Hand-over after the visit to the visitor-centre operator

They run museums and exhibition halls and want a white, two-legged humanoid robot to greet guests, walk them to a hall, wave, bow and dance. They will own the robots and pay for every repair, so their technicians must be able to change a failed joint or lead on site. We expect to build 900 a year.

What they need:
- No taller than 1.5 m, so that it never looks down on an adult, and able to pass a 600 mm gap with its arms at its sides.
- At most 45 kg, as two people lift it into a van. They also hang it from a 30 mm webbing sling; the lifting point must stand three times the robot's weight.
- Walks with a guest at 0.8 m/s on level floors.
- Carries 1 kg in a hand at any reach and 3 kg close to the body. Loads are strapped on. The hands only gesture and must feel soft.
- Runs 2 hours on a charge at an expected mean of 230 W, from a 46.8 V supply, which their chargers suit. Halls stay open all day, so staff must restore a full charge by hand, without tools, in a minute.
- Works from -10 to 40 °C.
- No wiring outside for children to pull.
- An attendant carries a wireless stop. It must not simply drop the robot onto a guest: it needs a few seconds to settle before drive power goes. A short radio dropout must not cut the power.

Price: they will pay up to €28,000 each, ex works.

Our side: we are a robot builder with our own machine shop. The fitters have hand tools and arbor presses. Tooling money is short, so any tool we pay for should serve as many places on the robot as it can.

# The design

**What a day on the floor asks of the joints**

I size for 39 kg, or 383 N, to leave room under 45 kg. The hard cases, the first two on one leg:
- Knee bent 60°: its axis lies 161 mm off the line from hip to ankle, so 383 × 0.161 = 62 N m. At 30° it is 35 N m.
- Hip roll, if the whole weight hangs in the middle, 137 mm inside the hip: 52 N m.
- Shoulder, arm level with 1 kg in the palm, 496 mm out: 4.9 N m, plus about 7 N m for an arm estimated at 3.6 kg.

**Decisions**

1. **Thirty-one axes.** Each leg has six, so that a foot can be placed flat in any direction. Each arm has seven, the waist three for turning and bowing, and the neck two. Thigh and shank are 320 and 282 mm, which puts the crown at 1,309 mm.

2. **Three sizes of hollow drive, 25 in all.** One size everywhere would be simplest to stock. But replacing the 16 smaller drives with the largest adds 8.8 kg in motors, gears and output bearings alone, and 39 + 8.8 passes 45 kg. Separate designs for every joint would cost too much. Each drive has a frameless motor, a two-stage planetary set, a crossed-roller output bearing and its own driver board. At 94% efficiency the motors cover these ratings:

| Drive | Where | Ratio | Rated / peak, N m |
|---|---|---|---|
| Large, 100 mm | hips, knees, waist yaw | 24.2 | 40 / 120 |
| Medium, 74 mm | shoulder pitch and roll, ankle pitch, waist tilt | 21.8 | 13 / 36 |
| Small, 62 mm | shoulder yaw, elbow, forearm, ankle roll | 20 | 8 / 24 |

   Knee and hip roll ask for about half of the peak but more than the rated 40 N m, so long one-legged poses heat the motors. Hip yaw and waist yaw need less torque, but the large drive's 60 mm bearing carries the leg or the upper body in bending. Wrists and neck take six bought servos of 2 N m, peak 4.8.

3. **Ankle pitch driven from the calf.** The roll drive fills the ankle's centre. A pitch drive on the axis would have to stand beside it and reach 31 + 58 = 89 mm from the middle, past the shoe's 61 mm half width. So the medium drive sits in the calf and moves the ankle through equal 33 mm cranks and a rod. Its peak holds the weight 36 / 383 = 94 mm ahead of the ankle. The toe is at 135 mm, so the robot cannot stand on one tiptoe, and the gait must respect that. The sole is rounded below and meets the floor up to 55 mm from its middle, so ankle roll needs at most 383 × 0.055 = 21 N m, or 23 with the 3 kg load, and has 24 at its peak.

4. **Two drives share the waist's tilt.** A drive on each axis would give 36 N m. Two drives in the chest push rods 41 mm ahead of a cross joint and 31 mm to each side. Together they pitch the torso, and against each other they roll it. The controller caps the pair at 48 N m, rated 24. With the torso upright, the cap in roll puts 48 / 0.031 / 2 = 770 N on each rod.

5. **Forks held on both sides.** At hip roll, knee, shoulder roll and ankle roll, a ball bearing on the drive's back carries the far cheek, so the output bearing does not take the limb's bending alone. The hip's cheek is keyed to its yoke by two hardened 4 × 18 dowels, which take yaw torque across the joint.

6. **Milled 7075-T6 frames.** Die casting would need tools for over forty different pieces, most used once to four times per robot, and would give up strength. Milling needs no such tools. Metal is added where each step loads it: the thigh's web grows from 8 to 14 mm above the knee, and the ankle cradle's ring from 6 to 14 mm behind the rod's pin.

7. **Moulded 2 mm PC-ABS covers.** Printing 900 sets is slow, and vacuum forming cannot make the screw wells and seam ribs inside. The price and the tool budget decide the split: one hip cover fits front and back of both legs, so one tool makes four per robot. Shoulder and wrist covers do the same, and the pelvis cover serves twice.

8. **Passive foam hands.** Motored fingers would add drives and wiring that the task doesn't need. Price rules them out.

9. **Wires through the joints.** Leads run through the drives' bores, 12.4 mm in the large size and 8.2 mm in the others. Within a limb each lead crosses one joint and plugs in at both ends, so it can be replaced alone once the drive that it passes is opened. Hardened pins stop the axes that could wind up their wires.

10. **A pack that slides out of the back.** Its 39 cells hold 491 Wh, and 491 / 230 = 2.1 h. Four corner rails guide it onto a plug that floats 0.8 mm each way, and two catches hold it. Charging in place would idle the robot, so packs are swapped.

11. **A stop with a delay.** The radio receiver's relay drops a run signal. The computer crouches the robot with damped drives, and a timer on the power board opens the drive switch 5 s later, whatever the computer does. The battery's button still cuts everything at once, which would drop the robot. The pack must therefore be ordered with firmware that reports the press on its data line and cuts only 5 s later, once the robot has crouched.

12. **A handle on the frame.** Two 12 mm bars run from the neck deck to the handle, so no shell carries the weight.

**Making**

- Milled: frames, plates, cranks and links in 7075-T6; battery rails in 6061-T6.
- Turned: drive housings, flanges and hubs, the waist cup, the stainless tilt rods and the head posts.
- Moulded: PC-ABS covers, TPU pads that hide some of the cover screws, polycarbonate visor and light strip, foam hands and shoe caps, rubber soles. Cover walls are drafted along the pull.
- Bought: motors, gear sets, bearings, servos, rod ends, bushes, battery, computer, AI module, lidar, cameras, display, speaker, stop receiver and the cuff for loads, which is packed loose and not drawn.

**Assembly and repair**

1. Build and test each drive on the bench.
2. Screw the waist cup to the pelvis frame.
3. Build each leg outward from its hip pitch drive, threading each lead before its joint closes, and fit the thigh covers.
4. Add the waist yaw drive, waist yoke, cross, front plate with tilt drives, back plate, rods and power board.
5. Add shoulder mounts, neck deck, hoist bars and chest plate, then the arms with their wrist covers, and the head.
6. Fit the other covers, handle and battery.

For repair, the pads peel off where cover screws lie beneath; the other cover screws are open to the key, those of the chest and belly through the empty battery bay, and those of the waist skirts once the belly and back covers are off. The driver board is soldered to its motor, so the technicians change a whole drive.

**Against the brief**

- Height: met, 1,309 mm.
- Width, arms down: met, 478 mm over the elbow pads with the elbows bent; straight arms at that width would strike the hips.
- Mass: met on the 39 kg budget; weigh the first robot.
- Walking at 0.8 m/s: to be tested.
- 1 kg at any reach: about 12 N m against the shoulder's rated 13, to be tested for heat. Both arms out, each with 1 kg, use up the waist's rated 24 N m; a bow on top can only be brief.
- 3 kg close to the body: met for torque with the load on the forearm, but the cover under it has to be tested. In a level hand, the load alone asks 29.4 × 0.295 = 8.7 N m of the elbow against 8 rated, and 2.8 of the wrist against 2. Both are within peak, so short holds work. Longer carrying in the hand needs the arm hanging. To hold the load level, a soft cuff, 30 mm wide, comes with the robot and straps round the forearm, 100 mm from the elbow: that asks 29.4 × 0.1 = 2.9 N m there and nothing of the wrist. Even half of the arm's 3.6 kg, 150 mm out, would add only 1.8 × 9.81 × 0.15 = 2.6 N m, so the elbow stays under 6 N m.
- Two hours: 2.1 h at the expected 230 W, to be tested. That is for a new, warm pack, and cold or age can use up the 7% to spare: the cells' capacity at -10 °C and after a year's cycles has to be worked out, and the pack enlarged if it falls short.
- Pack change by hand: no tools needed, but the minute is to be tested. The robot has no power meanwhile, so it must first crouch or hang, and start up again afterwards.
- -10 to 40 °C: to be tested.
- Sling at three times the weight: about 1.6 kN on the worst handle screw and 1.8 kN across the rear screw of each bar; to be proof-loaded. The handle's long edges are square, so the sling needs a sleeve until they are rounded, to a radius no smaller than the webbing is thick. The opening, 72 mm wide and 22 mm deep at its tightest, is small for a whole hand.
- Wiring: missed. No lead runs outside the covers, but short stretches lie open behind the knee, at the ankle, in the waist joint and under the head. Whether a child's finger can hook one is to be tested. Bellows must close all four places and fill the folds behind the knees, the waist's turning with its yoke and, like the neck's, finely pierced to let the chest's warm air out. Their shape and fixing have to be worked out, and what they cost in bend and cooling has to be tested.
- Stop: to be tested, both the crouch within the 5 s delay, after the remote stop and after the battery's button, and that a shorter radio dropout cuts nothing.
- Repair on site: the time to change a drive is to be tested.
- Price: not costed, so whether €28,000 covers it isn't shown; parts, labour and tools have to be priced for 900 a year before release. Repeated drives, shared moulds and passive hands serve it.

Known weak spots: there are no brakes, so the robot sinks or falls once power is gone. To slow it, each driver board must short its motor's windings when the supply fails, with a capacitor that keeps the lower transistors of its bridge switched on; this circuit has yet to be designed. A drop test must show whether the robot then sinks slowly without toppling, or hips, knees and ankles need brakes. With the left thigh swung 40° back and all other joints in mid-stride, the robot tips over, or nearly. The controller must therefore shift the weight over the standing foot before a leg swings that far, which is to be tested. The shoulder pitch leads twist 146° over about 50 mm, close to what their wire bears, so they need a life test. Folding knees and the open waist rods can pinch fingers, so attendants must keep children clear until a test with the bellows on shows that no finger is caught.

The model that follows lacks the bellows, the handle's rounded edges, the delay of the battery's button and the circuit that shorts the windings. All four must be in before I release it.

design.py (build123d, millimetres) builds the pieces and their assembly, and ends with product, the parts list, where each made piece names the folder of its shop programs. Its other words: bodies: what moves as one, the first standing still; joins: how the copies of a body hold; joints: a tree, each at 0 in the pose drawn; loops: pins that close a linkage; couples: gears, screws, belts and cables; order: each copy with the way it comes from, and how far; show: about six seconds of the product at work; yearly: how many are made in a year; spec: the ratings, loads, sizes and flows of such a product; drives: what moves each axis; tools: tool points with their payload; balances: it walks, flies, swims or balances; harnesses: wires and cables with their ends, holds and runs, cut to length; tolerances: datums, sizes and fits that matter, by piece. Part 1 of 5:

FILE: design.py
"""X is forward, Y left, Z up.

Each link is drawn hanging straight, about the centre of its joint; the assembly sets it in mid-stride."""
import math
from bisect import bisect
from collections import defaultdict
from contextlib import contextmanager, nullcontext
from dataclasses import dataclass, replace
from functools import cache
from itertools import accumulate

from build123d import *


# ---------------------------------------------------------------- skeleton
HIP_Y = 137  # hip centre from the middle
THIGH, KNEE_X, SHANK, ANKLE_Z = 320, 13, 282, 72
WAIST_Z = 157  # waist cross above the hips
SHOULDER_Y, SHOULDER_Z, SHOULDER_RISE = 191, 248, 12  # from the waist cross; the pitch axis rises outward
UPPER_ARM, ELBOW_X, FOREARM = 201, 14, 200
HEAD_X, HEAD_Z = 8, 395  # head centre from the waist cross

# Output faces of the drives, from the centre of a nearby joint
HIP_PITCH_FACE, HIP_ROLL_FACE, HIP_YAW_FACE, KNEE_FACE = 61, 35, 136, 35
CALF_X, CALF_Z, CALF_FACE, ANKLE_ROLL_FACE = 6, -140, 23, 32
WAIST_YAW_FACE = 128
TILT_FACE, TILT_Y, TILT_Z = 24, 52, 100
SHOULDER_PITCH_FACE, SHOULDER_ROLL_FACE, SHOULDER_YAW_FACE, ELBOW_FACE, TWIST_FACE = 53, 29, 101, 28, 119

# Range of each axis on the left side, from hanging straight; the right side mirrors it. The controller keeps these limits, and the limbs apart
RANGES = {
    "hip pitch": (-146, 146), "hip roll": (-13, 166), "hip yaw": (-96, 196), "knee": (0, 138), "ankle pitch": (-46, 26), "ankle roll": (-15, 15),
    "waist yaw": (-196, 130), "waist pitch": (-18, 18), "waist roll": (-28, 28), "neck yaw": (-20, 20), "neck pitch": (-20, 20),
    "shoulder pitch": (-176, 116), "shoulder roll": (-3, 174), "shoulder yaw": (-146, 146), "elbow": (-135, 0),
    "forearm twist": (-146, 146), "wrist pitch": (-33, 33), "wrist roll": (-86, 41),
}
# A pin and a lug keep the axes that could turn right round from winding up their wires. Degrees about the drive, from its socket: the lug's middle, the left and the right pin
STOPS = {"waist yaw": (225, 12), "hip yaw": (0, 130, -130), "shoulder pitch": (-90, -120, 120), "shoulder yaw": (180, 0, 0), "forearm twist": (90, 0, 180)}
STRIDE = {
    "left hip pitch": -5, "left knee": 27, "right hip pitch": -26, "right knee": 26,
    "left shoulder pitch": -8, "left shoulder roll": 19, "left shoulder yaw": -17, "left elbow": -46, "left wrist roll": -4,
    "right shoulder pitch": 11, "right shoulder roll": 12, "right shoulder yaw": -12, "right elbow": -32, "right wrist roll": -3,
}

# ---------------------------------------------------------------- skin
WALL, SEAM, DRAFT, PAD, DOWEL_D = 2, 0.5, 1.5, 2, 3
COVE = WALL / 2  # radius of an inside corner between two walls of a cover
PARTING_GAP = 0.2  # each half of a cover stops short of the middle
FINGER = (1.3, 3, 3, 0.15, 4)  # a rib on a seam: thickness, depth, reach under the other half, play there, and stagger
# Rows: height, back, front, half width, fullness (2 is an ellipse), and the slope of the section if it rises to the back
HIP_ROWS = [(-141, -63, 63, 62, 2.1), (-100, -63, 63, 61, 2.15), (-60, -62, 62, 57, 2.35), (-20, -61, 61, 51, 2.8), (0, -60, 60, 50, 2.9),
            (20, -59, 59, 46, 2.9), (35, -55, 55, 37, 2.8), (45, -47, 47, 24, 2.5), (50, -32, 32, 12, 2.2)]
THIGH_ROWS = [(-379, 3, 23, 22, 2.8), (-374, -11, 37, 31, 3.2), (-362, -28, 54, 36, 3.4), (-345, -40, 67, 39, 3.5), (-320, -46, 72, 43, 3.3),
              (-295, -43, 73, 47, 3), (-265, -36, 72, 52, 2.6), (-235, -37, 71, 56, 2.35), (-205, -46, 69, 59, 2.15), (-178, -56, 67, 61, 2.1), (-135, -62, 64, 62, 2.1)]
SHANK_ROWS = [(-317, -20, -2, 30, 2.5), (-312, -30, 9, 46, 3), (-300, -43, 24, 51, 3.4), (-282, -51, 34, 52, 3.5), (-240, -57, 45, 53, 3.5), (-190, -55, 51, 56, 3.4),
              (-150, -49, 54, 57, 3.4), (-110, -46, 56, 58, 3.4), (-50, -45, 57, 59, 3.3), (0, -45, 51, 58, 3.2), (18, -43, 47, 58, 3.1), (35, -34, 36, 55, 2.9),
              (46, -20, 22, 47, 2.6), (51, -8, 10, 32, 2.4)]
SHOULDER_ROWS = [(-106, -44, 44, 41, 2.1), (-60, -45, 45, 41, 2.2), (-30, -47, 47, 39, 2.8), (0, -47, 47, 38, 3.8), (18, -47, 47, 34, 3.8),
                 (30, -45, 45, 25, 3.2), (37, -39, 39, 14, 2.6), (40, -26, 26, 7, 2.2)]
UPPER_ARM_ROWS = [(-204, -31, 24, 34, 2.4), (-180, -38, 24, 38, 2.5), (-158, -41, 26, 40, 2.6), (-144, -42, 34, 41, 2.3), (-130, -43, 41, 41, 2.1), (-100, -43, 42, 41, 2.1)]
FOREARM_ROWS = [(-126, -53, 25, 40, 2.05), (-90, -54, 26, 41, 2.15), (-60, -54, 25, 43, 2.4), (-30, -49, 23, 45, 2.9), (-8, -40, 27, 46, 3.4),
                (8, -29, 27, 46, 3.6), (20, -21, 21, 45, 3.4), (27, -12, 12, 40, 3), (31, -5, 5, 24, 2.4)]
FOREARM_INNER_ROWS = [(-126, -53, 25, 40, 2.05), (-90, -54, 26, 40, 2.15), (-60, -54, 25, 39, 2.3), (-30, -49, 23, 36, 2.4), (-8, -40, 27, 33, 2.4)]
WRIST_ROWS = [(-28, -6, 6, 20, 2.3), (-24, -14, 14, 32, 2.8), (-14, -25, 25, 37.5, 3.1), (0, -29.5, 29.5, 38.5, 3.1), (20, -35, 35, 38, 2.7), (50, -38, 38, 39, 2.2), (84, -39, 39, 39, 2.05)]
TORSO_ROWS = [(24, -64, 64, 78, 2.4), (58, -80, 80, 97, 2.4), (98, -93, 92, 113, 2.4), (148, -101, 101, 123, 2.45), (198, -104, 104, 127, 2.45),
              (238, -104, 101, 126, 2.45, 0.05), (273, -104, 93, 116, 2.4, 0.18), (298, -102, 85, 101, 2.3, 0.31), (316, -97, 77, 88, 2.2, 0.39),
              (326, -89, 70, 77, 2.1, 0.42), (332, -78, 62, 66, 2.1, 0.42)]
SKIRT_ROWS = [(9, -60, 60, 67, 2.4), (28, -62, 62, 74, 2.4), (52, -68, 66, 82, 2.4)]
HIP_SEAM, SHOULDER_SEAM, TWIST_SEAM, SEAM_PLAY = -138, -103, -122, 0.6
KNEE_TONGUE, KNEE_FORK = 38, 40  # half widths of the thigh's end and of the room for it in the shank
TORSO_HEM, NECK_Z, NECK_SLOPE, COLLAR = 28, 327, 0.42, 24
CHEST_SEAM = [(-150, 136), (-92, 136, 45), (-42, 233, 60), (42, 233, 60), (92, 136, 45), (150, 136)]  # y, z
ARM_HOLE = [(-30, 180), (68, 184, 62), (66, 274, 44), (-30, 316)]  # x, z
SHOULDER_HOLE = (86, 0, 232.5)  # diameter, x, z
LIDAR_Z, LIDAR_SLOT, LIDAR_FACE = 178, (19, 68), 97
BATTERY_SIZE, BATTERY_Z, BATTERY_FRONT = (84, 144, 128), 216, -26  # 39 cells of size 18650 lie along X in six rows, with a 17 mm bay for protection, grip and sockets
HEAD_R, HEAD_BAND, HEAD_BAND_R, HEAD_SIDE, HEAD_SIDE_R = 83, 46, 72, 68, 46
BROW, CHIN, NAPE = 40, -48, 212  # degrees from straight ahead at which the visor and the crown end
PELVIS_R, PELVIS_HALF, WAIST_R, PELVIS_TOP = 60, 71, 57, 62
HAND_ROOT = -50
# Hand rows: height, back, front, half thickness; the mid-plane curls toward the palm with HAND_CURL
PALM_ROWS = [(-128, -30, 35, 9), (-120, -34, 37, 12), (-100, -35, 38, 15), (-75, -33, 35, 18), (-60, -29, 30, 18), (HAND_ROOT, -27, 27, 17)]
HAND_PLATE_ROWS = [(-130, -34, 38, 12.5), (-100, -36, 39, 17), (-75, -34, 36, 19.5), (-60, -30, 31, 19.5)]
HAND_PLATE = [(-27, -123, 3), (3, -127, 60), (31, -123, 3), (25, -65, 12), (-22, -65, 12)]  # the raised back of the hand, which ends in a step over the knuckles: x, z
FINGERS = [(-25, -26, -167), (-8, -8.5, -178), (9, 9, -183), (26, 27, -177)]  # x at the root, x and z at the tip
KNUCKLES = [(0, 3), (0.05, 6.6), (0.15, 7.6), (0.24, 7.6), (0.28, 6.6), (0.32, 7.8), (0.49, 8), (0.53, 6.9), (0.57, 8), (0.72, 8), (1, 7.4)]  # share of a finger's length, radius
THUMB_ROWS = [(-127, 55, 61, 3), (-123, 50, 65, 7), (-112, 46, 64, 8.5), (-106, 43.5, 62, 8.5), (-103.5, 43.5, 60, 7.5), (-101, 41, 60, 9), (-88, 28, 54, 11.5), (-72, 16, 43, 12), (-61, 12, 25, 6)]
HAND_CURL, HAND_CURL_FROM = 170, -80  # radius, and the height at which it starts
TOE_X, TOE_R, TOE_BACK, HEEL_X, HEEL_R, HEEL_FRONT, SOLE = 74, 61, 34, -26, 52, 24, 17


# ================================================================ sketches and features
PLANES = {"X": Plane.YZ, "Y": Plane.XZ, "Z": Plane.XY}  # sketches read (y, z), (x, z) and (x, y)
WAYS = {"X": Vector(1, 0, 0), "Y": Vector(0, 1, 0), "Z": Vector(0, 0, 1)}
FAR = 260


def way(name):
    """The unit vector of "+X", "-Y" and so on."""
    return WAYS[name[1]] * (1 if name[0] == "+" else -1)


def outline(*corners, grow=0.0):
    """A polygon through corners (u, v) or (u, v, fillet radius), grown outward by grow."""
    points, edges, ends = [Vector(c[0], c[1]) for c in corners], [], []
    hand = math.copysign(1, sum(a.cross(b).Z for a, b in zip(points, points[1:] + points[:1])))
    for k, corner in enumerate(corners):
        into, out = (points[k] - points[k - 1]).normalized(), (points[(k + 1) % len(points)] - points[k]).normalized()
        turn = math.atan2(into.cross(out).Z, into.dot(out))
        p = points[k] + Vector(into.Y + out.Y, -into.X - out.X) * (hand * grow / (1 + into.dot(out)))
        r = corner[2] + grow * math.copysign(1, turn * hand) if len(corner) > 2 else 0
        reach = r * math.tan(abs(turn) / 2)
        ends.append((p - into * reach, p + (out - into).normalized() * (r / math.cos(turn / 2) - r) if r else None, p + out * reach))
    for k, (start, middle, end) in enumerate(ends):
        if (start - ends[k - 1][2]).length > 1e-6:
            edges.append(Edge.make_line(ends[k - 1][2], start))
        if middle is not None:
            edges.append(Edge.make_three_point_arc(start, middle, end))
    return Face(Wire(edges))


def belt(*wheels, grow=0.0):
    """The outline that runs anticlockwise round circles (u, v, radius); a negative radius is a hollow."""
    spans, edges = [], []
    for (u0, v0, r0), (u1, v1, r1) in zip(wheels, wheels[1:] + wheels[:1]):
        a = math.atan2(v1 - v0, u1 - u0) - math.acos((r0 - r1) / math.hypot(u1 - u0, v1 - v0))
        spans.append((a, Vector(u0, v0) + Vector(*polar(r0 + grow, math.degrees(a))), Vector(u1, v1) + Vector(*polar(r1 + grow, math.degrees(a)))))
    for k, (u, v, r) in enumerate(wheels):
        (a0, _, start), (a1, end, onward) = spans[k - 1], spans[k]
        half = ((a1 - a0) % math.tau - (math.tau if r < 0 else 0)) / 2
        edges += [Edge.make_three_point_arc(start, Vector(u, v) + Vector(*polar(r + grow, math.degrees(a0 + half))), end), Edge.make_line(end, onward)]
    return Face(Wire(edges))


def disc(d, u=0, v=0, grow=0.0):
    return Face(Wire.make_circle(d / 2 + grow, Plane((u, v, 0))))


def rect(u0, u1, v0, v1, r=0, grow=0.0):
    return outline(*[(u, v, r) if r else (u, v) for u, v in ((u0, v0), (u1, v0), (u1, v1), (u0, v1))], grow=grow)


def both_sides(*half):
    """Corners of an outline that is symmetric about u = 0, from those of one half."""
    return [*half, *[(-c[0], *c[1:]) for c in reversed(half)]]


def polar(r, degrees):
    return r * math.cos(math.radians(degrees)), r * math.sin(math.radians(degrees))


def ring_of(d, count, first=0):
    return [polar(d / 2, first + 360 * k / count) for k in range(count)]


def laid(sketch, axis, level):
    return sketch.moved(Location(WAYS[axis] * level) * PLANES[axis].location)


def prism(sketch, axis, start, end):
    return Solid.extrude(laid(sketch, axis, start), WAYS[axis] * (end - start))


def boss(sketch, axis, start, end):
    extrude(laid(sketch, axis, start), end - start, dir=WAYS[axis])


def pocket(sketch, axis, start, end):
    extrude(laid(sketch, axis, start), end - start, dir=WAYS[axis], mode=Mode.SUBTRACT)


def spun(*profile):
    """A solid about Z from corners (radius, z)."""
    return Solid.revolve(laid(outline(*profile), "Y", 0), 360, Axis.Z)


def turned(*profile, mode=Mode.ADD):
    """Revolves corners (diameter, z) about Z."""
    revolve(laid(outline(*[(c[0] / 2, *c[1:]) for c in profile]), "Y", 0), Axis.Z, mode=mode)


def drafted(sketch, sizes, pull, start, end, angle=DRAFT):
    """A prism along the pull whose outline grows with the angle; heights count along the pull."""
    sign = 1 if pull[0] == "+" else -1
    grow = (end - start) * math.tan(math.radians(angle))
    return Solid.make_loft([laid(sketch(*sizes, grow=g), pull[1], sign * h).outer_wire() for h, g in ((start, 0), (end, grow))], ruled=True)


def facing(at, out, x_dir=None):
    """A place whose Z points out."""
    return Plane(at, x_dir=way(x_dir) if x_dir else None, z_dir=way(out)).location


def mirrored(part):
    with BuildPart() as other:
        add(part.mirror(Plane.XZ), clean=False)
    return other.part


# ================================================================ sculpted skins
def arch(a0, a1, high, n, lean):
    """Points (across, height) at even steps on half a superellipse whose sides lean in."""
    middle, half = (a0 + a1) / 2, (a1 - a0) / 2
    lean = min(lean * high, 0.3 * half)
    turns = [k * math.pi / 400 for k in range(401)]
    rise = [math.sin(t) ** (2 / n) if 0 < k < 400 else 0 for k, t in enumerate(turns)]
    fine = [complex(middle + (half - lean * r) * math.copysign(abs(math.cos(t)) ** (2 / n), math.cos(t)), high * r) for t, r in zip(turns, rise)]
    run = [0, *accumulate(abs(b - a) for a, b in zip(fine, fine[1:]))]
    spots = [(bisect(run, s := run[-1] * k / 12) - 1, s) for k in range(1, 12)]
    points = [fine[0], *(fine[i] + (fine[i + 1] - fine[i]) * (s - run[i]) / (run[i + 1] - run[i]) for i, s in spots), fine[-1]]
    return points, [complex(-lean, up * high) / math.hypot(lean, high) * run[-1] / 12 for up in (1, -1)]


def even(rows, count):
    """Rows at even steps, on curves that pass through the given ones and never overshoot them."""
    steps = [math.hypot(b[0] - a[0], max(abs(v - u) for u, v in zip(a[1:4], b[1:4]))) for a, b in zip(rows, rows[1:])]
    rates = [[(v - u) / h for u, v in zip(a, b)] for a, b, h in zip(rows, rows[1:], steps)]
    slopes = [rates[0], *([2 * p * q / (p + q) if p * q > 0 else 0 for p, q in zip(a, b)] for a, b in zip(rates, rates[1:])), rates[-1]]
    out = []
    for i in range(count):
        s, k = i * sum(steps) / (count - 1), 0
        while k < len(steps) - 1 and s > steps[k]:
            s, k = s - steps[k], k + 1
        t, h = s / steps[k], steps[k]
        out.append([(1 + 2 * t) * (1 - t) ** 2 * a + t * (1 - t) ** 2 * h * p + t * t * (3 - 2 * t) * b + t * t * (t - 1) * h * q
                    for a, b, p, q in zip(rows[k], rows[k + 1], slopes[k], slopes[k + 1])])
    return out


def skin(rows, pull, wall=0.0, count=24):
    """The half of a lofted body that lies toward the pull; with a wall, the room inside it, closed where an end rounds off."""
    rows, sign, sections = even([(*r, 0)[:6] for r in rows], count), 1 if pull[0] == "+" else -1, []
    for k, (z, back, front, half, n, slope) in enumerate(rows):
        before, after = rows[max(k - 1, 0)], rows[min(k + 1, count - 1)]
        rates = [(after[i] - before[i]) / (after[0] - before[0]) * (-1 if i == 1 else 1) for i in (1, 2, 3)]
        mean = (rates[0] + rates[1]) / 4 + rates[2] / 2
        lift = wall * mean / math.hypot(1, mean)  # the wall stays even where the body rounds off
        thick = [wall * math.hypot(1, r) - lift * r for r in rates]
        z, back, front, half, sunk = z + lift, back + thick[0], front - thick[1], half - thick[2], 1 if wall > 0 else -PARTING_GAP
        lean = math.tan(math.radians(DRAFT)) * min(math.hypot(1, max(map(abs, rates))), 3)
        if pull[1] == "Y":
            points, ends = arch(back, front, half + sunk, n, lean)
            across, up = WAYS["X"], way(pull)
        else:
            points, ends = arch(-half, half, (front if sign > 0 else -back) + sunk, n, lean)
            across, up = WAYS["Y"], Vector(sign, 0, -sign * slope)
        points = [Vector(0, 0, z) + across * p.real + up * (p.imag - sunk) for p in points]
        bow = Edge.make_spline(points, [across * t.real + up * t.imag for t in ends], parameters=list(range(13)), scale=False)
        sections.append(Wire([bow, Edge.make_line(points[-1], points[0])]))
    return Solid.make_loft(sections)


@dataclass
class Moulding:
    """A shell: its outer body less the room. Trims face the outside of the mould, notches its core; bosses stand in the room, and lips reach past the parting."""
    pull: str
    outer: Solid
    room: Solid = None
    trims: tuple = ()
    notches: tuple = ()
    bosses: tuple = ()
    parting: float = 0
    lips: tuple = ()

    def fingered(self, *seams):
        """With ribs at the given heights of its two seams. Each reaches under the other half's edge, and that half's ribs under this one's, so that neither edge can step or rattle."""
        (thick, depth, reach, play, stagger), up, across = FINGER, way(self.pull), WAYS["X" if self.pull[1] == "Y" else "Y"]
        ribs, lips = [], []
        for side, heights in zip((-1, 1), seams):
            for z in (z + stagger * side * sum(up) for z in heights):
                probes = [Axis(up * reach + (0, 0, z + k * thick / 2), across) for k in (1, -1)]
                wall = min(max(side * across.dot(point) for point, _ in self.room.find_intersection_points(probe)) for probe in probes)
                for solids, out, end in ((ribs, wall + 2 * WALL, 60), (lips, wall - play, PARTING_GAP)):
                    solids.append(drafted(rect, (*sorted((side * (wall - depth), side * out)), z - thick / 2, z + thick / 2), self.pull, -reach, end, 0.6))
        return replace(self, bosses=(*self.bosses, *ribs), lips=lips)

    def leaned(self, degrees):
        """Turned about Y, so that it leaves the mould along an axis."""
        (outer, room), *cuts = ([solid.rotate(Axis.Y, degrees) for solid in solids] for solids in ((self.outer, self.room), self.trims, self.notches, self.bosses))
        return Moulding(self.pull, outer, room, *cuts)

    def hollow(self):
        return self.room.cut(*self.bosses) if self.bosses else self.room

    def part(self):
        with BuildPart() as shell:
            add(self.outer, clean=False)
            if self.room is not None:
                add(self.hollow(), mode=Mode.SUBTRACT, clean=False)
            for cut in (*self.notches, *self.trims):
                add(cut, mode=Mode.SUBTRACT, clean=False)
            if self.lips:
                add(self.lips, clean=False)
        return shell.part


def beyond(pull, corners, angle=0.7, start=-2):
    """What lies in a polygon along the pull, drafted so that the edge left by it leaves the mould."""
    return drafted(outline, corners, pull, start, FAR / 2, angle)


def hem(pull, z, side):
    """All above (side 1) or below (side -1) a height."""
    return beyond(pull, [(-FAR, z), (FAR, z), (FAR, z + side * FAR), (-FAR, z + side * FAR)])


def around(pull, sketch, sizes, start=-2, angle=-3):
    """All outside an outline, which leaves a patch."""
    sign = 1 if pull[0] == "+" else -1
    return prism(rect(-FAR, FAR, -2 * FAR, 2 * FAR), pull[1], -sign, sign * (start + 44)).cut(drafted(sketch, sizes, pull, start, start + 45, angle))


def dished(tool, pull, radius):
    """A recess or its wall, rounded at the edge of its floor."""
    return tool.fillet(radius, tool.faces().sort_by(Axis((0, 0, 0), way(pull)))[0].edges())


def coved(room, pull, *walls, radius=COVE):
    """The room less walls that stand in it, each with a radius at its root."""
    for wall in walls:
        rest = room.cut(wall)
        room = rest.fillet(radius, [edge for edge in new_edges(room, wall, combined=rest) if edge.center().dot(way(pull)) > PARTING_GAP])
    return room


def wells(pull, spots):
    """Bosses and bores of the wells in which cover screws sit; spots are (u, v, height of the frame's face)."""
    bosses = [drafted(disc, (10, u, v), pull, h, h + 60) for u, v, h in spots]
    bores = [drafted(disc, (6.4, u, v), pull, h + WALL, h + 60).fuse(drafted(disc, (3.4, u, v), pull, h, h + WALL)) for u, v, h in spots]
    return bosses, bores


def limb_cover(rows, pull, screws, trims=(), notches=(), count=24, dowels=()):
    bosses, bores = wells(pull, screws)
    bosses += [drafted(disc, (DOWEL_D, u, v), pull, h - 3, h + 60) for u, v, h in dowels]
    return Moulding(pull, skin(rows, pull, count=count), skin(rows, pull, WALL, count), (*trims, *bores), notches, bosses)


def limb_pad(rows, pull, wheels, level, count=24, eyes=()):
    """A soft pad that lies on a cover and hides its screws."""
    return Moulding(pull, skin(rows, pull, -PAD, count), skin(rows, pull, count=count), (around(pull, belt, wheels, level), *[drafted(disc, eye, pull, level, level + 20) for eye in eyes]))


# ================================================================ covers
# Cover screws: two places across the pull, and the height of the frame's face along it
HIP_SCREWS = [(-13, -37, 46), (13, -37, 46)]
THIGH_SCREWS = [(40, -186, 34), (-40, -156, 34)]
SHANK_SCREWS = [(14, -56, 45.5), (-11, -263, 45.5)]
SHOULDER_SCREWS = [(-19.5, 0, 37.5), (19.5, 0, 37.5)]
UPPER_ARM_SCREWS = [(-25, -122, 25), (-25, -150, 25)]
FOREARM_SCREWS = [(-15, -22, 36), (3, -24, 36)]
FOREARM_INNER_SCREWS, FOREARM_DOWEL = [(-18, -115, 36)], (-9, -115, 36)  # a moulded dowel keeps a cover from turning on its one screw
WRIST_CHEEK = (26, 32.8)  # inner and outer face of each cheek of the wrist's fork
WRIST_SCREWS, WRIST_DOWEL = [(0, 60, WRIST_CHEEK[1])], (0, 16, WRIST_CHEEK[1])
PELVIS_SCREWS = [(-47, -8, 54), (47, -8, 54)]
CHEST_SCREWS = [(-53.5, 268, 43), (53.5, 268, 43)]
BELLY_SCREWS = [(-34, 200, 43), (34, 200, 43)]
LOWER_BACK_SCREWS = [(-40, 80, 43), (40, 80, 43), (-88, 190, 43), (88, 190, 43)]
SKIRT_SCREWS = {"+X": [(-8, 38, 23), (8, 38, 23)], "-X": [(-12, 38, 43), (12, 38, 43)]}
HEAD_SCREWS = [(-18, 14, 61), (22, 20, 61)]
HEAD_EAR = [(20, -26, 24), (6, 12, 40), (-28, 0, 26)]
ELBOW_PAD, ELBOW_DISH = [(-7, -19, 21), (-1, 1, 21)], (6, 0.7)  # the rim round its dish, and the dish's depth
KNEE_SERVICE = 26.5  # the knee's angle at which the thigh covers come off
ARM_SCALLOP, ARM_SCALLOP_FLOOR = [(-48, -215), (-4, -147, 16), (60, -147), (60, -215)], 35.5  # above the elbow: x, z; its half width
TORSO_FINGERS, BACK_VENTS = (45, 110, 156), range(100, 136, 7)  # heights
SPEAKER_D, SPEAKER_Z = 38, 68.5  # behind a grille in the lower back, as the chest is smooth
SOUND_SLOTS = [(-12, 13), (-6, 17), (0, 18), (6, 17), (12, 13)]  # height from the speaker's middle, half width
LAP, LAP_T, BOND = 12, 1.3, 0.15  # a bonded shell reaches so far under its neighbour, with a tongue so thick, and so much glue between
LIGHT_ARCH, LIGHT_STRIP, LIGHT_SLOT = [*CHEST_SEAM, (150, 0), (-150, 0)], (6.5, 216, 1.2), 3  # the strip's width, lower ends and thickness; the slot behind it
NECK_AT = Pos(0, 0, NECK_Z) * Rot(0, math.degrees(math.atan(NECK_SLOPE)), 0) * Pos(-10, 0, 0)  # middle of the neck opening
NECK_LEDGE = (68, 63)  # half axes of the opening in the ledge that carries the neck shroud
HOIST_Y, STANDOFF_LENGTH = (36, 48), 40  # inner and outer face of each hoist bar, and of the handle's leg on it
HANDLE_FOOT, HANDLE_REACH, HANDLE_Z = -192, 57, (235, 257)  # in the leaning frame of the upper back cover
UPPER_BACK_SCREWS = [(k * sum(HOIST_Y) / 2, HANDLE_Z[1] + 8, -HANDLE_FOOT) for k in (1, -1)]
PANEL_EDGE = [(129, 150), (78, 249), (78, 288), (94, 340)]  # y, z: a shoulder panel's tongue is cut back to here, where the skin would thin it to a feather
PANEL_SCREWS = [(9, z, HOIST_Y[1] + STANDOFF_LENGTH) for z in (280.5, 293)]
THIGH_VENT = [(14, -186, 5.5), (39, -186, 5.5)]
VENT_TROUGH = (-26, 5, 55)  # leads into the vent from behind: its rear end, half width and floor
CAMERA_Z, CAMERA_BASE, CAMERA_FACE = 27, 60, 78


def form_hip_cover():
    drum_gap = prism(outline((-37, -78.5, 22), (37, -76.5, 22), (37, FAR), (-37, FAR)), "Y", -FAR, FAR)
    return limb_cover(HIP_ROWS, "+X", HIP_SCREWS, [hem("+X", HIP_SEAM + SEAM_PLAY, -1)], [drum_gap]).fingered([-110], [-110])


def form_hip_pad():
    return limb_pad(HIP_ROWS, "+X", [(0, -52, 30), (0, 2, 31)], 40)


def form_thigh_cover(pull):
    """Round at the hip, scooped at the back to let the shank fold up, and a tongue round the knee drive, open where the shank's plate passes."""
    scoop = [(-118, -104), (22, -264, 30), (68, -290, 30), (66, -420), (-118, -420)]
    outer = skin(THIGH_ROWS, pull, count=28).cut(dished(drafted(outline, scoop, pull, KNEE_TONGUE, 70, 25), pull, COVE))
    scoop_wall = dished(drafted(lambda *c, grow: outline(*c, grow=grow + 1.3), scoop, pull, KNEE_TONGUE - WALL, 70, 25), pull, COVE + WALL)
    vent_wall = drafted(lambda *c, grow: belt(*c, grow=grow + 1.6), THIGH_VENT, pull, THIGH_SCREWS[0][2], 70, 4)
    bosses, bores = wells(pull, THIGH_SCREWS[1:])
    (x, z, floor), (back, down) = THIGH_SCREWS[0], polar(60, -90 - KNEE_SERVICE)
    mouth = drafted(belt, [(KNEE_X, -THIGH, 33), (KNEE_X + back, down - THIGH, 33)], pull, -2, 70, 0.7)
    r, (rear, half, bed) = LARGE.d / 2 + 1, VENT_TROUGH
    trough, trough_wall = (dished(drafted(belt, [(rear, z, half + t), (THIGH_VENT[0][0], z, half + t)], pull, bed - t, 70, 12), pull, COVE + t) for t in (0, 1.6))
    rests = [drafted(rect, (*sorted((KNEE_X + k * (LARGE.d / 2 + 0.45), KNEE_X + k * 65)), -THIGH - 0.7, 0.7 - THIGH), pull, -2, 40, 0.6) for k in (1, -1)]  # steady the tongue on the knee drive
    knee_hole = drafted(rect, (KNEE_X - r, KNEE_X + r, -THIGH - r, r - THIGH, r - 1.5), pull, 8, 70).cut(*[rest & skin(THIGH_ROWS, pull, WALL, 28) for rest in rests])
    trims = [hem(pull, HIP_SEAM - SEAM_PLAY, 1), knee_hole, mouth, dished(drafted(belt, THIGH_VENT, pull, floor + WALL, 70, 4), pull, COVE / 2), trough,
             drafted(belt, [(14, z, 4.5), (30, z, 4.5)], pull, floor, floor + 3), drafted(disc, (3.4, x, z), pull, floor, floor + 3), *bores]
    room = coved(coved(skin(THIGH_ROWS, pull, WALL, 28), pull, scoop_wall, trough_wall), pull, vent_wall, radius=COVE / 2)
    end = drafted(rect, (-FAR, FAR, -2 * FAR, THIGH_ROWS[0][0] + WALL), pull, -2, 70, 4)  # leans the inside of the tongue's end
    return Moulding(pull, outer, room.cut(end), trims, (), [*bosses, *rests]).fingered([-190, -270], [-160, -220, -280])


def form_vent_grille():
    """Stands in the vent of a thigh cover, round the cover's screw; drawn about the vent's middle height."""
    x, _, floor = THIGH_SCREWS[0]
    floor += WALL + 0.15
    body = drafted(belt, [(u, 0, r - 0.25) for u, _, r in THIGH_VENT], "+Y", floor, 60, -0.7)
    slots = [drafted(rect, (u - 2.3, u + 2.3, -3, 3, 1), "+Y", floor, 60, 0.7) for u in (14, 20.2, 26.4, 32.6)]
    slope = prism(outline((0, 59), (26, 52.5), (50, 40), (50, 70), (0, 70)), "Z", -10, 10)
    return Moulding("+Y", body, None, [slope, *slots, drafted(disc, (6, x, 0), "+Y", floor, 60, 0.7)], parting=floor)


def form_shank_cover(pull):
    knee_gap = drafted(outline, [(-110, -178), (-42, -174, 16), (-30, -106, 30), (-12, -62, 12), (110, -42), (110, 110), (-110, 110)], pull, -4, KNEE_FORK, -6)
    ankle_gap = drafted(outline, [(-120, -226), (110, -240), (110, -380), (-120, -380)], pull, -4, KNEE_FORK - 1, -12)
    notches = [gap.fillet(10, gap.faces().sort_by(Axis((0, 0, 0), way(pull)))[-1].edges()) for gap in (knee_gap, ankle_gap)]
    return limb_cover(SHANK_ROWS, pull, SHANK_SCREWS, (), notches, 44).fingered([-200], [-75, -145, -215])


def form_knee_pad(pull):
    return limb_pad(SHANK_ROWS, pull, [(3, -86, 27), (1, -3, 28)], 44, 44)


def form_ankle_pad(pull):
    return limb_pad(SHANK_ROWS, pull, [(-12, -284, 19), (-12, -266, 19)], 40, 44, [(3, *SHANK_SCREWS[1][:2])])


def form_shoulder_cover():
    drum_gap = prism(outline((-31, -43, 7), (31, -41, 7), (31, FAR), (-31, FAR)), "Y", -FAR, FAR)
    return limb_cover(SHOULDER_ROWS, "+X", SHOULDER_SCREWS, [hem("+X", SHOULDER_SEAM + SEAM_PLAY, -1)], [drum_gap]).fingered([-82], [-82])


def form_shoulder_ring():
    ring = around("+X", disc, (58, 0, 0), 32)
    return Moulding("+X", skin(SHOULDER_ROWS, "+X", -1.6), skin(SHOULDER_ROWS, "+X"), (ring, drafted(disc, (45, 0, 0), "+X", 32, 60, 3)))


def form_shoulder_cap():
    return Moulding("+X", skin(SHOULDER_ROWS, "+X", -PAD), skin(SHOULDER_ROWS, "+X"), (around("+X", disc, (47, 0, 0), 32),))


def form_upper_arm_cover(pull):
    elbow_gap = [(-FAR, -196), (-21, -196), (-17, -166, 26), (20, -164, 20), (40, -146), (FAR, -146), (FAR, -300), (-FAR, -300)]
    form = limb_cover(UPPER_ARM_ROWS, pull, UPPER_ARM_SCREWS, [hem(pull, SHOULDER_SEAM - SEAM_PLAY, 1), beyond(pull, elbow_gap)], count=14)
    scallop = dished(drafted(outline, ARM_SCALLOP, pull, ARM_SCALLOP_FLOOR, 46, 50), pull, COVE)
    scallop_wall = dished(drafted(lambda *c, grow: outline(*c, grow=grow + 0.7), ARM_SCALLOP, pull, ARM_SCALLOP_FLOOR - WALL, 46, 50), pull, COVE + WALL)
    return replace(form, outer=form.outer.cut(scallop), room=coved(form.room, pull, scallop_wall)).fingered([-120, -170], [-120])


def crook():
    """The notch in the front of the forearm, below the elbow drum."""
    return prism(outline((-17, -10), (-15, -62, 8), (15, -62, 8), (17, -10)), "X", 4, FAR)


def form_forearm_outer_cover(pull):
    drum_gap = drafted(outline, [(-110, -12), (-34, -12), (-26, -37.5, 24), (110, -37.5), (110, 90), (-110, 90)], pull, -2, ELBOW_FACE + 0.5, -2)
    return limb_cover(FOREARM_ROWS, pull, FOREARM_SCREWS, [hem(pull, TWIST_SEAM + SEAM_PLAY, -1)], [drum_gap, crook()]).fingered([-68, -98], [-98])


def form_forearm_inner_cover(pull):
    drum_gap = beyond(pull, [(-110, -12), (-34, -12), (-26, -36.5, 24), (110, -36.5), (110, 90), (-110, 90)])
    return limb_cover(FOREARM_INNER_ROWS, pull, FOREARM_INNER_SCREWS, [hem(pull, TWIST_SEAM + SEAM_PLAY, -1), drum_gap], [crook()], 14, [FOREARM_DOWEL]).fingered([-68, -98], [-98])


def form_elbow_pad(pull):
    """With a shallow oval dish."""
    pad = limb_pad(FOREARM_ROWS, pull, ELBOW_PAD, 34)
    rim, deep = ELBOW_DISH
    dish = drafted(belt, [(x, z, r - rim) for x, z, r in ELBOW_PAD], pull, 40, 52, 8).cut(skin(FOREARM_ROWS, pull, deep - PAD))
    return replace(pad, trims=(*pad.trims, dish))


def form_wrist_cover():
    gap = prism(outline(*both_sides((26.2, -FAR), (26.2, 14, 10), (17, 24, 10), (16, 40, 6))), "X", -FAR, FAR)
    scallops = [beyond("+Y", [(s * 34, -8), (s * 19, 25, 6), (s * 44, 36), (s * 60, 0)]) for s in (1, -1)]  # room for the hand's yoke when it is both tipped and rolled
    return limb_cover(WRIST_ROWS, "+Y", WRIST_SCREWS, [hem("+Y", FOREARM + TWIST_SEAM - SEAM_PLAY, 1), *scallops], [gap], 20, [WRIST_DOWEL]).fingered([62], [62])


def form_pelvis_cover():
    """Half of the barrel between the hips, with the collar of the waist and its vent holes."""
    def tee(wall):
        barrel = prism(disc(2 * (PELVIS_R - wall), -1, 0), "Y", -PELVIS_HALF - 3 - wall, PELVIS_HALF + 3 + wall)
        collar = prism(disc(2 * (WAIST_R - wall), -1, 0), "Z", 0, PELVIS_TOP + 3 + wall)
        both = barrel.fuse(collar)
        return both.fillet(COVE + wall, new_edges(barrel, collar, combined=both)) & prism(rect(-FAR, FAR, -FAR, FAR), "X", -wall / 2, FAR)
    bosses, bores = wells("+X", PELVIS_SCREWS)
    vents = [drafted(disc, (2.6, 6 * k - 3 * (count - 1), z), "+X", 44, 62) for z, count in ((44, 7), (38.5, 6), (33, 5), (27.5, 4)) for k in range(count)]
    ends = [beyond("+X", [(s * PELVIS_HALF, -FAR), (s * FAR, -FAR), (s * FAR, FAR), (s * PELVIS_HALF, FAR)]) for s in (1, -1)]
    return Moulding("+X", tee(0), tee(WALL), (hem("+X", PELVIS_TOP, 1), *ends, *bores, Compound(vents)), (), bosses)


@cache
def torso(pull, wall=0):
    return skin(TORSO_ROWS, pull, wall, 30)


def across(*corners, grow=0.0):
    """A cut from side to side of the torso."""
    return prism(outline(*corners, grow=grow), "Y", -FAR, FAR)


def neck_line(drop, side):
    """All above (side 1) or below (side -1) the slope of the neck opening, lowered by drop."""
    z = NECK_Z - drop
    return across((-FAR, z + NECK_SLOPE * FAR), (FAR, z - NECK_SLOPE * FAR), (FAR, z + side * 2 * FAR), (-FAR, z + side * 2 * FAR))


def shoulder_place(side):
    """The output face of a shoulder's pitch drive, in the torso."""
    return Pos(0, side * SHOULDER_Y, SHOULDER_Z) * Rot(side * SHOULDER_RISE, 0, 0) * facing((0, -side * SHOULDER_PITCH_FACE, 0), "+Y" if side > 0 else "-Y", "-Z")


def shoulder_hole(side):
    return drafted(disc, SHOULDER_HOLE, "+Y" if side > 0 else "-Y", 85, 140)


def posts(spots):
    """Cored posts for heat-set inserts, screwed from the battery bay so that no screw shows on the chest."""
    return [drafted(disc, (9, y, z), "+X", h, h + 70, 0.6).cut(drafted(disc, (5.12, y, z), "+X", h - 1, h + 71, -0.6)) for y, z, h in spots]


def arm_hole(out, more=0):
    return drafted(lambda *c, grow: outline(*c, grow=grow + more), ARM_HOLE, out, 62 - more, 140, -0.8)


def tongue(pull, past):
    """Trims and room that end a torso shell in a tongue under its neighbour. past(d) is all that lies more than d beyond their seam, which leaves room for the radius in the step."""
    middle = Plane((0, 0, 0), z_dir=way(pull))
    rebate = coved(past(-SEAM).split(middle), pull, torso(pull, WALL + BOND), radius=SEAM)
    return [past(LAP), rebate], coved(torso(pull, WALL).split(middle), pull, past(-SEAM - WALL).cut(torso(pull, WALL + BOND + LAP_T)), radius=LAP_T / 2)


def oval(a, b, z):
    return Wire([Edge.make_ellipse(a, b, Plane((0, 0, z)))])


def neck_ledge(*widened, taper=0):
    """The shelf under the rim of the neck opening; toward the back it may grow thicker, for draft."""
    slab = across((-100, -LAP_T - taper), (100, taper - LAP_T), (100, 3), (-100, 3))
    return slab.cut(Solid.extrude(Face(oval(*NECK_LEDGE, -9)), (0, 0, 18)), *widened).moved(NECK_AT)


def form_chest_cover():
    belly = beyond("+X", [*CHEST_SEAM, (150, -40), (-150, -40)])
    light = drafted(lambda *c, grow: outline(*c, grow=grow + LIGHT_SLOT), LIGHT_ARCH, "+X", 90, 120, 0.7) & hem("+X", LIGHT_STRIP[1] + 4, 1)
    bosses = [*posts(CHEST_SCREWS), neck_ledge()]
    return Moulding("+X", torso("+X"), torso("+X", WALL), (belly, light, neck_line(0, 1)), [arm_hole("+Y"), arm_hole("-Y")], bosses).fingered(*[TORSO_FINGERS[2:]] * 2)


def form_belly_cover():
    width, height = LIDAR_SLOT
    slot = [(0, LIDAR_Z - (height - width) / 2, width / 2), (0, LIDAR_Z + (height - width) / 2, width / 2)]
    chest = drafted(lambda *c, grow: outline(*c, grow=grow + 2 * SEAM), [*CHEST_SEAM, (150, 420), (-150, 420)], "+X", -2, FAR / 2, -0.7)
    funnel_wall = drafted(lambda *c, grow: belt(*c, grow=grow + 1.5), slot, "+X", LIDAR_FACE - 1.5, LIDAR_FACE + 12, 45)
    funnel = [drafted(belt, slot, "+X", LIDAR_FACE, LIDAR_FACE + 12, 45), prism(belt(*slot), "X", LIDAR_FACE - 1.5, LIDAR_FACE)]
    return Moulding("+X", torso("+X"), coved(torso("+X", WALL), "+X", funnel_wall), (hem("+X", TORSO_HEM, -1), *funnel), [chest], posts(BELLY_SCREWS)).fingered(*[TORSO_FINGERS[:2]] * 2)


def form_light_strip():
    """A diffuser over the slot in the arch of the chest's seam; the light board stands behind it."""
    width, ends, thick = LIGHT_STRIP
    above = around("+X", lambda *c, grow: outline(*c, grow=grow + width - 0.5), LIGHT_ARCH, 90)
    below = drafted(lambda *c, grow: outline(*c, grow=grow - 1.5), LIGHT_ARCH, "+X", 90, 120, 3)
    return Moulding("+X", torso("+X", -thick), torso("+X"), (above, below, hem("+X", ends, -1)))


def form_shoulder_panel(side):
    pull = "+Y" if side > 0 else "-Y"
    ends, room = tongue("+X", lambda d: across((-FAR, -FAR), (FAR, -FAR), (FAR, 2 * FAR), (-FAR, 2 * FAR)).cut(arm_hole(pull, d)))
    bosses, bores = wells(pull, PANEL_SCREWS)
    feather = prism(outline(*[(side * y, z) for y, z in [(0, PANEL_EDGE[0][1]), *PANEL_EDGE, (0, PANEL_EDGE[-1][1])][::side]]), "X", -FAR, FAR)
    return Moulding(pull, torso("+X"), room, (*ends, shoulder_hole(side), *bores), [feather], bosses, min(PANEL_EDGE)[0])


BACK_SEAM, BACK_LEAN = [(30, 169), (-FAR, 380)], 22  # x, z


def battery_door(draft=DRAFT):
    _, half, high = (size / 2 + 1.5 for size in BATTERY_SIZE)
    return drafted(rect, (-half, half, BATTERY_Z - high, BATTERY_Z + high, 9), "-X", 75, FAR / 2, draft)


def form_lower_back_cover():
    bosses, bores = wells("-X", LOWER_BACK_SCREWS)
    notches = [across(*BACK_SEAM, (30, 480)).fuse(shoulder_hole(1), shoulder_hole(-1))]
    rows = [(z, 32) for z in BACK_VENTS] + [(SPEAKER_Z + z, half) for z, half in SOUND_SLOTS]  # a fan draws air in at the upper ones; it leaves at the neck and the hem
    vents = Compound([drafted(rect, (*sorted((k * 2, k * half)), z - 1.3, z + 1.3, 1), "-X", 70, 110) for z, half in rows for k in (1, -1)])
    return Moulding("-X", torso("-X"), torso("-X", WALL), (hem("-X", TORSO_HEM, -1), battery_door(), *bores, vents), notches, bosses).fingered(*[TORSO_FINGERS] * 2)


def form_upper_back_cover():
    """Screwed to the hoist bars; the handle's legs pass through it."""
    armpits = prism(rect(-40, FAR, 0, 225), "Y", -FAR, FAR)  # the tongue ends behind the shoulders
    notches = [neck_line(COLLAR, 1), armpits.fuse(shoulder_hole(1), shoulder_hole(-1)), battery_door(-DRAFT)]
    ends, room = tongue("-X", lambda d: across(*BACK_SEAM, (-FAR, -40), (30, -40), grow=-d))
    form = Moulding("-X", torso("-X"), room, ends, notches).leaned(-BACK_LEAN)
    bosses, bores = wells("-X", UPPER_BACK_SCREWS)
    legs = [drafted(lambda *c, grow: rect(*c, grow=grow + SEAM), (*sorted(k * y for y in HOIST_Y), *HANDLE_Z, SEAM), "-X", -HANDLE_FOOT - 5, 30 - HANDLE_FOOT, 1) for k in (1, -1)]
    return replace(form, trims=(*form.trims, *bores, *legs), bosses=(*form.bosses, *bosses))


def form_collar():
    ends, room = tongue("-X", lambda d: neck_line(COLLAR + d, -1))
    mouth = prism(outline((-4, 0.2 - NECK_LEDGE[1]), (30, -2 - NECK_LEDGE[1]), (30, 2 + NECK_LEDGE[1]), (-4, NECK_LEDGE[1] - 0.2)), "Z", -9, 9)
    rest = room.cut(ledge := neck_ledge(mouth, taper=2.4))
    root = new_edges(room, ledge, combined=rest).sort_by(SortBy.LENGTH)[-1]
    return Moulding("-X", torso("-X"), rest.fillet(COVE, [root]), ends, [neck_line(0, 1)]).leaned(-BACK_LEAN)


def form_waist_skirt(pull):
    return limb_cover(SKIRT_ROWS, pull, SKIRT_SCREWS[pull], [hem(pull, 13, -1), hem(pull, 47, 1)], count=12)


def form_neck_shroud():
    """Half of the dished ring on the ledge of the neck opening, which its spigot enters: one comes off with the chest, the other with the back."""
    def dish(*rows):
        return Solid.make_loft([oval(*row) for row in rows], ruled=True)
    (a, b), other_half = NECK_LEDGE, drafted(rect, (-FAR, SEAM / 2, -FAR, FAR), "+Z", -1, 4)
    spigot = dish((a - 0.3, b - 0.3, -2.5), (a - 0.2, b - 0.2, 0)).cut(dish((a - 1.5, b - 1.5, -2.5), (a - 1.6, b - 1.6, 0)), drafted(rect, (-FAR, 12, -FAR, FAR), "-Z", -1, 4))
    return Moulding("+Z", dish((85, 76, 0), (83, 74, 3)), None, [dish((65, 60, -1), (70, 65, 4)), other_half], lips=[spigot])


def head_band(wall, start, end):
    """The band over the head from ear to ear, between two angles."""
    bow = Edge.make_three_point_arc((HEAD_BAND_R - wall, -HEAD_BAND), (HEAD_R - wall, 0), (HEAD_BAND_R - wall, HEAD_BAND))
    half = HEAD_BAND + 4 * wall  # the room flares past the band's edges
    sides = Wire.make_polygon([bow @ 1, (HEAD_BAND_R - 9, half), (0, half), (0, -half), (HEAD_BAND_R - 9, -half), bow @ 0], close=False)
    return Solid.revolve(Face(Wire([bow, *sides.edges()])).rotate(Axis.Y, -start), end - start, Axis((0, 0, 0), (0, -1, 0)))


def form_head_crown():
    """Drawn with its middle upright."""
    half = (NAPE - BROW) / 2 - 0.2
    return Moulding("+Z", head_band(0, 90 - half, 90 + half), head_band(WALL, 88 - half, 92 + half))


def form_visor():
    """Smoked and polished: it looks black until the display behind it lights."""
    windows = [drafted(rect, (-42, 42, CAMERA_Z - 13, CAMERA_Z + 13, 9), "+X", 45, 95, 1), drafted(rect, (-25, 25, -50, -40, 4), "+X", 45, 95, 1)]
    return Moulding("+X", head_band(0, CHIN, BROW), head_band(WALL, CHIN - 2, BROW + 2), windows)


def head_dome(pull, wall):
    body = spun((0, HEAD_BAND - wall / 2), (HEAD_BAND_R - 0.9 * wall, HEAD_BAND - wall / 2), (HEAD_SIDE_R + 10 - 0.6 * wall, HEAD_SIDE - wall, 18 - wall), (0, HEAD_SIDE - wall))
    return body.moved(facing((0, 0, 0), pull, "-Z"))


def form_head_side(pull):
    bosses, bores = wells(pull, HEAD_SCREWS)
    r, y = HEAD_BAND_R - WALL - 0.2, HEAD_BAND
    ledge = spun((r - 1.4, y - 3), (r - 0.1, y - 3), (r, y), (r, y + 2), (r - 1.6, y + 3)).moved(facing((0, 0, 0), pull, "-Z"))  # centres and backs visor and crown
    return Moulding(pull, head_dome(pull, 0), head_dome(pull, WALL), bores, (), bosses, HEAD_BAND, [ledge])


def form_ear_pad(pull):
    return Moulding(pull, head_dome(pull, -PAD), head_dome(pull, 0), (around(pull, belt, HEAD_EAR, HEAD_SIDE - 8),))


def shoe(centre, radius, open_end, rows, ruled=False):
    """A loft through D-shaped outlines, round about the centre and square at the open end; rows are (z, inset)."""
    def plan(z, inset):
        r, s = radius - inset, math.copysign(1, centre - open_end)
        end = open_end + s * inset * 0.5
        return laid(outline((end, -r, 9), (centre + s * r, -r, r - 0.5), (centre + s * r, r, r - 0.5), (end, r, 9)), "Z", z - ANKLE_Z).outer_wire()
    return Solid.make_loft([plan(*row) for row in rows], ruled)


def form_toe_cap():
    dome = shoe(TOE_X, TOE_R, TOE_BACK, [(SOLE, 0), (29, 2), (40, 7), (47, 14), (50, 22)])
    hollow = shoe(TOE_X - 5, 27, -20, [(SOLE + 5, 4), (32, 1.5), (43, -3), (53, -11)])
    instep = prism(outline((28, -43), (66, -19), (66, 0), (28, 0)), "Y", -FAR, FAR)
    return Moulding("+Z", dome, None, [hollow, instep], parting=SOLE - ANKLE_Z)


def form_heel_cap():
    dome = shoe(HEEL_X, HEEL_R, HEEL_FRONT, [(SOLE, 0), (30, 1.5), (42, 5), (50, 10), (53, 15)])
    hollow = drafted(rect, (-44, 60, -31, 31, 14), "+Z", SOLE - ANKLE_Z - 1, 0, 12)
    instep = prism(outline((-52, 0), (-12, -46, 18), (60, -48), (60, 0)), "Y", -FAR, FAR)
    return Moulding("+Z", dome, None, [hollow, instep], parting=SOLE - ANKLE_Z)


FOOT_PLATE = [(-30, 0, 30), (84, 0, 38)]
FOOT_PLATE_T = 6


def form_sole():
    rows = [(0, 6), (3, 2.5), (9, 0.6), (SOLE, 0)]
    arch_bridge = drafted(rect, (0, 60, -39, 39), "-Z", ANKLE_Z - SOLE, ANKLE_Z - 7, -3)
    body = shoe(TOE_X, TOE_R, TOE_BACK, rows).fuse(shoe(HEEL_X, HEEL_R, HEEL_FRONT, rows), arch_bridge)
    bed = prism(belt(*FOOT_PLATE, grow=0.3), "Z", SOLE - ANKLE_Z - FOOT_PLATE_T, SOLE - ANKLE_Z + 1)
    key_holes = [drafted(disc, (9, *point), "-Z", ANKLE_Z - SOLE + FOOT_PLATE_T, ANKLE_Z + 1) for screws in FOOT_SCREWS for point in screws.points]
    return Moulding("-Z", body, bed, key_holes, parting=ANKLE_Z - SOLE)


def curl(z, side):
    """Where the middle of the hand lies, across, at a height."""
    return -side * min(z - HAND_CURL_FROM, 0) ** 2 / (2 * HAND_CURL)


def digit(rows, side, n=2.3, count=12):
    """A palm, finger or thumb, lofted along the curl of the hand."""
    sections = []
    for z, back, front, half in even(rows, count):
        points, ends = arch(back, front, half, n, 0.06)
        sections.append(Wire([Edge.make_spline([Vector(p.real, curl(z, side) + s * p.imag, z) for p in points[::2]], [Vector(t.real, s * t.imag) * 2 for t in ends],
                                               parameters=list(range(7)), scale=False) for s in (1, -1)]))
    return Solid.make_loft(sections)


HAND_PEG = (16, 48)


def hand_socket():
    return drafted(disc, (HAND_PEG[0] + 0.2,), "-Z", -HAND_ROOT, HAND_PEG[1] - HAND_ROOT + 0.5, -1)


def make_hand(side):
    with BuildPart() as hand:
        add(digit(PALM_ROWS, side, 2.8), clean=False)
        add(digit(HAND_PLATE_ROWS, side, 2.8) & drafted(outline, HAND_PLATE, "+Y" if side > 0 else "-Y", -4, 22, -3), clean=False)
        for root, tip, end in FINGERS:
            add(digit([(end + t * (-112 - end), tip + t * (root - tip) - r, tip + t * (root - tip) + r, r * 1.08) for t, r in KNUCKLES], side, count=44), clean=False)
        add(digit(THUMB_ROWS, side, count=30), clean=False)
        add(hand_socket(), mode=Mode.SUBTRACT, clean=False)
    return hand.part


# ================================================================ screws and their holes
THREADS = {2: (0.4, 2.4, 3.8), 2.5: (0.45, 2.9, 4.5), 3: (0.5, 3.4, 5.5), 4: (0.7, 4.5, 7), 5: (0.8, 5.5, 8.5), 6: (1, 6.6, 10)}  # pitch, clearance hole, ISO 4762 head

FIT, LEAD_IN, PILOT = 0.04, 0.4, 1.5  # play of a pilot, its chamfer, and how far an output flange enters its link
PIN_FIT = 0.02  # a dowel's hole is reamed so much under where it is pressed, and so much over where it slides


def holes(places, *steps):
    """Stepped holes along Z of each place; steps are (diameter, from, to), from the mouth inward."""
    tool = spun((0, steps[0][1]), *[(d / 2, z) for d, *ends in steps for z in ends], (0, steps[-1][2]))
    add([tool.moved(place) for place in places], mode=Mode.SUBTRACT)


def tapped(places, d, depth, through=False):
    pitch = THREADS[d][0]
    holes(places, (d, 0, -depth), *([] if through else [(d - pitch, -depth, -depth - 2 * pitch)]))


def spots(out, level, *points):
    """Places on a face square to an axis, at (u, v) of that axis's sketches."""
    return [facing(PLANES[out[1]].from_local_coords(p[:2]) + WAYS[out[1]] * level, out) for p in points]


@dataclass
class Screws:
    """A pattern of screws. Each place is the seat of a head; grip is the thickness that they clamp."""
    d: float
    length: float
    grip: float
    out: str
    level: float
    points: list
    standard: str = "ISO4762"

    def places(self, at=Location()):
        return [at * spot for spot in spots(self.out, self.level, *self.points)]

    def clear(self, at=Location(), sunk=0):
        _, hole, head = THREADS[self.d]
        holes(self.places(at), *([(head + 0.5, sunk, 0)] if sunk else []), (hole, 0, -self.grip))

    def tap(self, at=Location(), through=0):
        depth = through or self.length - self.grip + 1.5 * THREADS[self.d][0]
        tapped([place * Pos(0, 0, -self.grip) for place in self.places(at)], self.d, depth, bool(through))


LOCATOR, LOCATOR_DEPTH = (3, 8), 4.5  # the dowels that bring the bearings of a built-up fork into line: diameter and length; how deep they are pressed


@dataclass
class Dowels:
    """Dowels in a joint face, pressed into the piece behind it; they slide into the piece that comes on."""
    out: str
    level: float
    points: list

    def places(self, at):
        return [at * spot * Pos(0, 0, -LOCATOR_DEPTH) for spot in spots(self.out, self.level, *self.points)]

    def press(self):
        holes(spots(self.out, self.level, *self.points), (LOCATOR[0] - PIN_FIT, 0, -LOCATOR_DEPTH), (LOCATOR[0] - 0.3, -LOCATOR_DEPTH, -LOCATOR_DEPTH - 1))

    def slide(self, thick):
        holes(spots(self.out, self.level, *self.points), (LOCATOR[0] + PIN_FIT, thick, 0))


def cover_screws(pull, points):
    return Screws(3, 6, WALL, pull, (points[0][2] + WALL) * (1 if pull[0] == "+" else -1), points, "ISO7380")


# ================================================================ joint drives
MOUNT_ANGLES, COVER_ANGLES = {4: (45, 135), 6: (36, 90, 150)}, (55, 180, 305)  # all but the four are uneven, so that a drive and its cover fit one way only
KEY_ANGLE, GEAR_PIN_ANGLES = 30, (0, 120, 240)
STOP_BEYOND = 3  # degrees that a stop leaves past the range


@dataclass(frozen=True)
class Actuator:
    """What a link sees of a drive. The driven link lies on z = 0, and the drive below it."""
    name: str
    d: float
    nose: float  # pilot that enters the ring of the carrying link
    ring: float  # thickness of that ring
    flange: float
    mount: tuple  # screw size, length, count, circle
    output: tuple  # screw size, length, count, circle, height of the heads' seat

    @property
    def step(self):
        return -1 - self.ring

    def mount_screws(self):
        d, length, count, circle = self.mount
        return Screws(d, length, self.ring - d - 0.2, "+Z", -1.2 - d, [polar(circle / 2, k * a) for a in MOUNT_ANGLES[count] for k in (1, -1)])

    def output_screws(self, longer=0):
        d, length, count, circle, seat = self.output
        return Screws(d, length + longer, seat + longer - PILOT, "+Z", seat + longer, ring_of(circle, count))

    def ring_seat(self, at):
        """Bore and counterbored holes by which a link holds the drive."""
        holes([at], (self.nose, -1, self.step))
        self.mount_screws().clear(at, self.mount[0] + 0.2)

    def output_seat(self, at, thick, longer=0, bore=0):
        """Pilot, screw holes and cable hole of the link that the drive turns."""
        holes([at], (self.flange, 0, PILOT), *([(bore, PILOT, thick)] if bore else []))
        self.output_screws(longer).clear(at, thick - self.output[4] - longer)


@dataclass(frozen=True)
class Drive(Actuator):
    rollers: tuple  # crossed roller bearing: bore, outside, width, grams
    gears: tuple  # planetary set: outside, length, grams
    teeth: tuple  # module; teeth of the first sun, the second sun and the ring that both stages share
    motor: tuple  # frameless motor: outside, air gap, rotor bore, stack, end winding, grams, outside of the winding
    balls: tuple  # rotor bearings: bore, outside, number
    tube: tuple  # cable tube: outside, bore, and the hole of its grommet
    board: tuple  # diameter, circle of the phase pins, their diameter, width of the plug
    torque: tuple  # motor, rated and peak, N m
    key: tuple  # dowel through link, flange and carrier: diameter, length
    gear_pin: tuple  # a radial dowel behind each key of the ring gear, pressed in flush: diameter, length
    stop: tuple  # hardened stop pin, through the whole ring: diameter, length, and the radius at which it stands
    pivot: tuple = (17, 26, 5, 6803)  # ball bearing on its back where it stands in a fork: bore, outside, width, number

    @property
    def ratio(self):
        _, first, second, ring = self.teeth
        return round((1 + ring / first) * (1 + ring / second), 1)

    def key_at(self):
        return Pos(*polar(self.output[3] / 2, KEY_ANGLE))

    def output_seat(self, at, thick, longer=0, bore=0):
        super().output_seat(at, thick, longer, bore)
        holes([at * self.key_at()], (self.key[0] + PIN_FIT, PILOT, thick))

    def gear_pins(self):
        """Places on the housing's skin, with Z outward."""
        return [Rot(0, 0, a) * facing((self.d / 2, 0, self.gear_back + self.gear_pin[0] / 2), "+X") for a in GEAR_PIN_ANGLES]

    def stop_holes(self, at, angles):
        """For the stop pin, in the ring that holds the drive."""
        holes([at * Pos(*polar(self.stop[2], a)) for a in set(angles)], (self.stop[0] - PIN_FIT, -1, self.step))

    def stop_lug(self, at, joint):
        """Relieves the face of the driven link along the stop pin's way, and leaves a lug."""
        (d, _, r), (low, high), middle = self.stop, RANGES[joint], STOPS[joint][0]
        half, room = 180 - (high - low) / 2 - STOP_BEYOND, d / 2 + 0.2
        lug = outline((0, 0), polar(4 * r, middle - half), polar(4 * r, middle + half))
        ends = [belt((*polar(r, a), room), (*polar(1.6 * r, a), room)) for a in (middle - half, middle + half)]
        add(prism((disc(3 * r) - disc(2 * (r - room)) - lug + ends).face(), "Z", 0, self.stop_top + 0.3).moved(at), mode=Mode.SUBTRACT)

    @property
    def stop_top(self):
        return self.step + self.stop[1]

    def gear_keys(self, grow=0.0):
        """Three round keys on the outside of the ring gear, or their ways in the housing."""
        crest = self.d / 2 - self.gear_pin[1] + GEAR_KEY[1]
        return [disc(GEAR_KEY[0], *polar(crest - GEAR_KEY[0] / 2, a), grow) for a in GEAR_PIN_ANGLES]

    @property
    def gear_front(self):
        return -3 - self.rollers[2]

    @property
    def gear_seat(self):
        return self.step - 3.2

    @property
    def gear_back(self):
        return self.gear_front - self.gears[1]

    @property
    def stack_front(self):
        return self.gear_back - 0.5 - self.motor[4]

    @property
    def shield_front(self):
        return self.stack_front - self.motor[3] - self.motor[4] - 0.5

    @property
    def winding_room(self):
        """Where metal begins, before and behind the end windings."""
        return self.stack_front + self.motor[4] + WINDING_GAP, self.stack_front - self.motor[3] - self.motor[4] - WINDING_GAP

    @property
    def board_front(self):
        return self.shield_front - 4

    @property
    def back(self):
        return self.shield_front - 13.2

    def cover_screws(self):
        return Screws(2.5, 14, 9.7, "-Z", self.back + 2.7, [polar(self.d / 2 - 3.1, a) for a in COVER_ANGLES])

    def phase_pins(self):
        return [polar(self.board[1] / 2, a) for a in PHASE_ANGLES[self.board[0]]]


BOARD_T, BALL_W = 1.6, 5
LARGE_BOARD, SMALL_BOARD = (90, 74, 1.6, 26), (52, 45.2, 1, 15)
SOCKET_MOUTHS = {90: (-27, 26), 52: (-12.2, 24)}  # x of the inner and the outer socket; both open toward +X
NANO_FIT = (10.4, 3.22, 3.75, 1.7)  # Molex 105313, 4 ways: pins and pegs behind its mouth, half of its row, the pegs' holes
FUSES = {"main": 30, "leg": 15, "ankle": 6.3, "arm": 6.3, "waist": 6.3, "wrist": 2, "neck": 1.5, "computer": 2, "AI module": 1.5}  # amps
BUSES = {"left leg": 1, "right leg": 2, "left arm": 3, "right arm": 4, "left waist": 5, "right waist": 5, "neck": 5}  # the CAN bus of each branch
PHASE_ANGLES = {90: (-112, -90, -68), 52: (-116, -90, -64)}
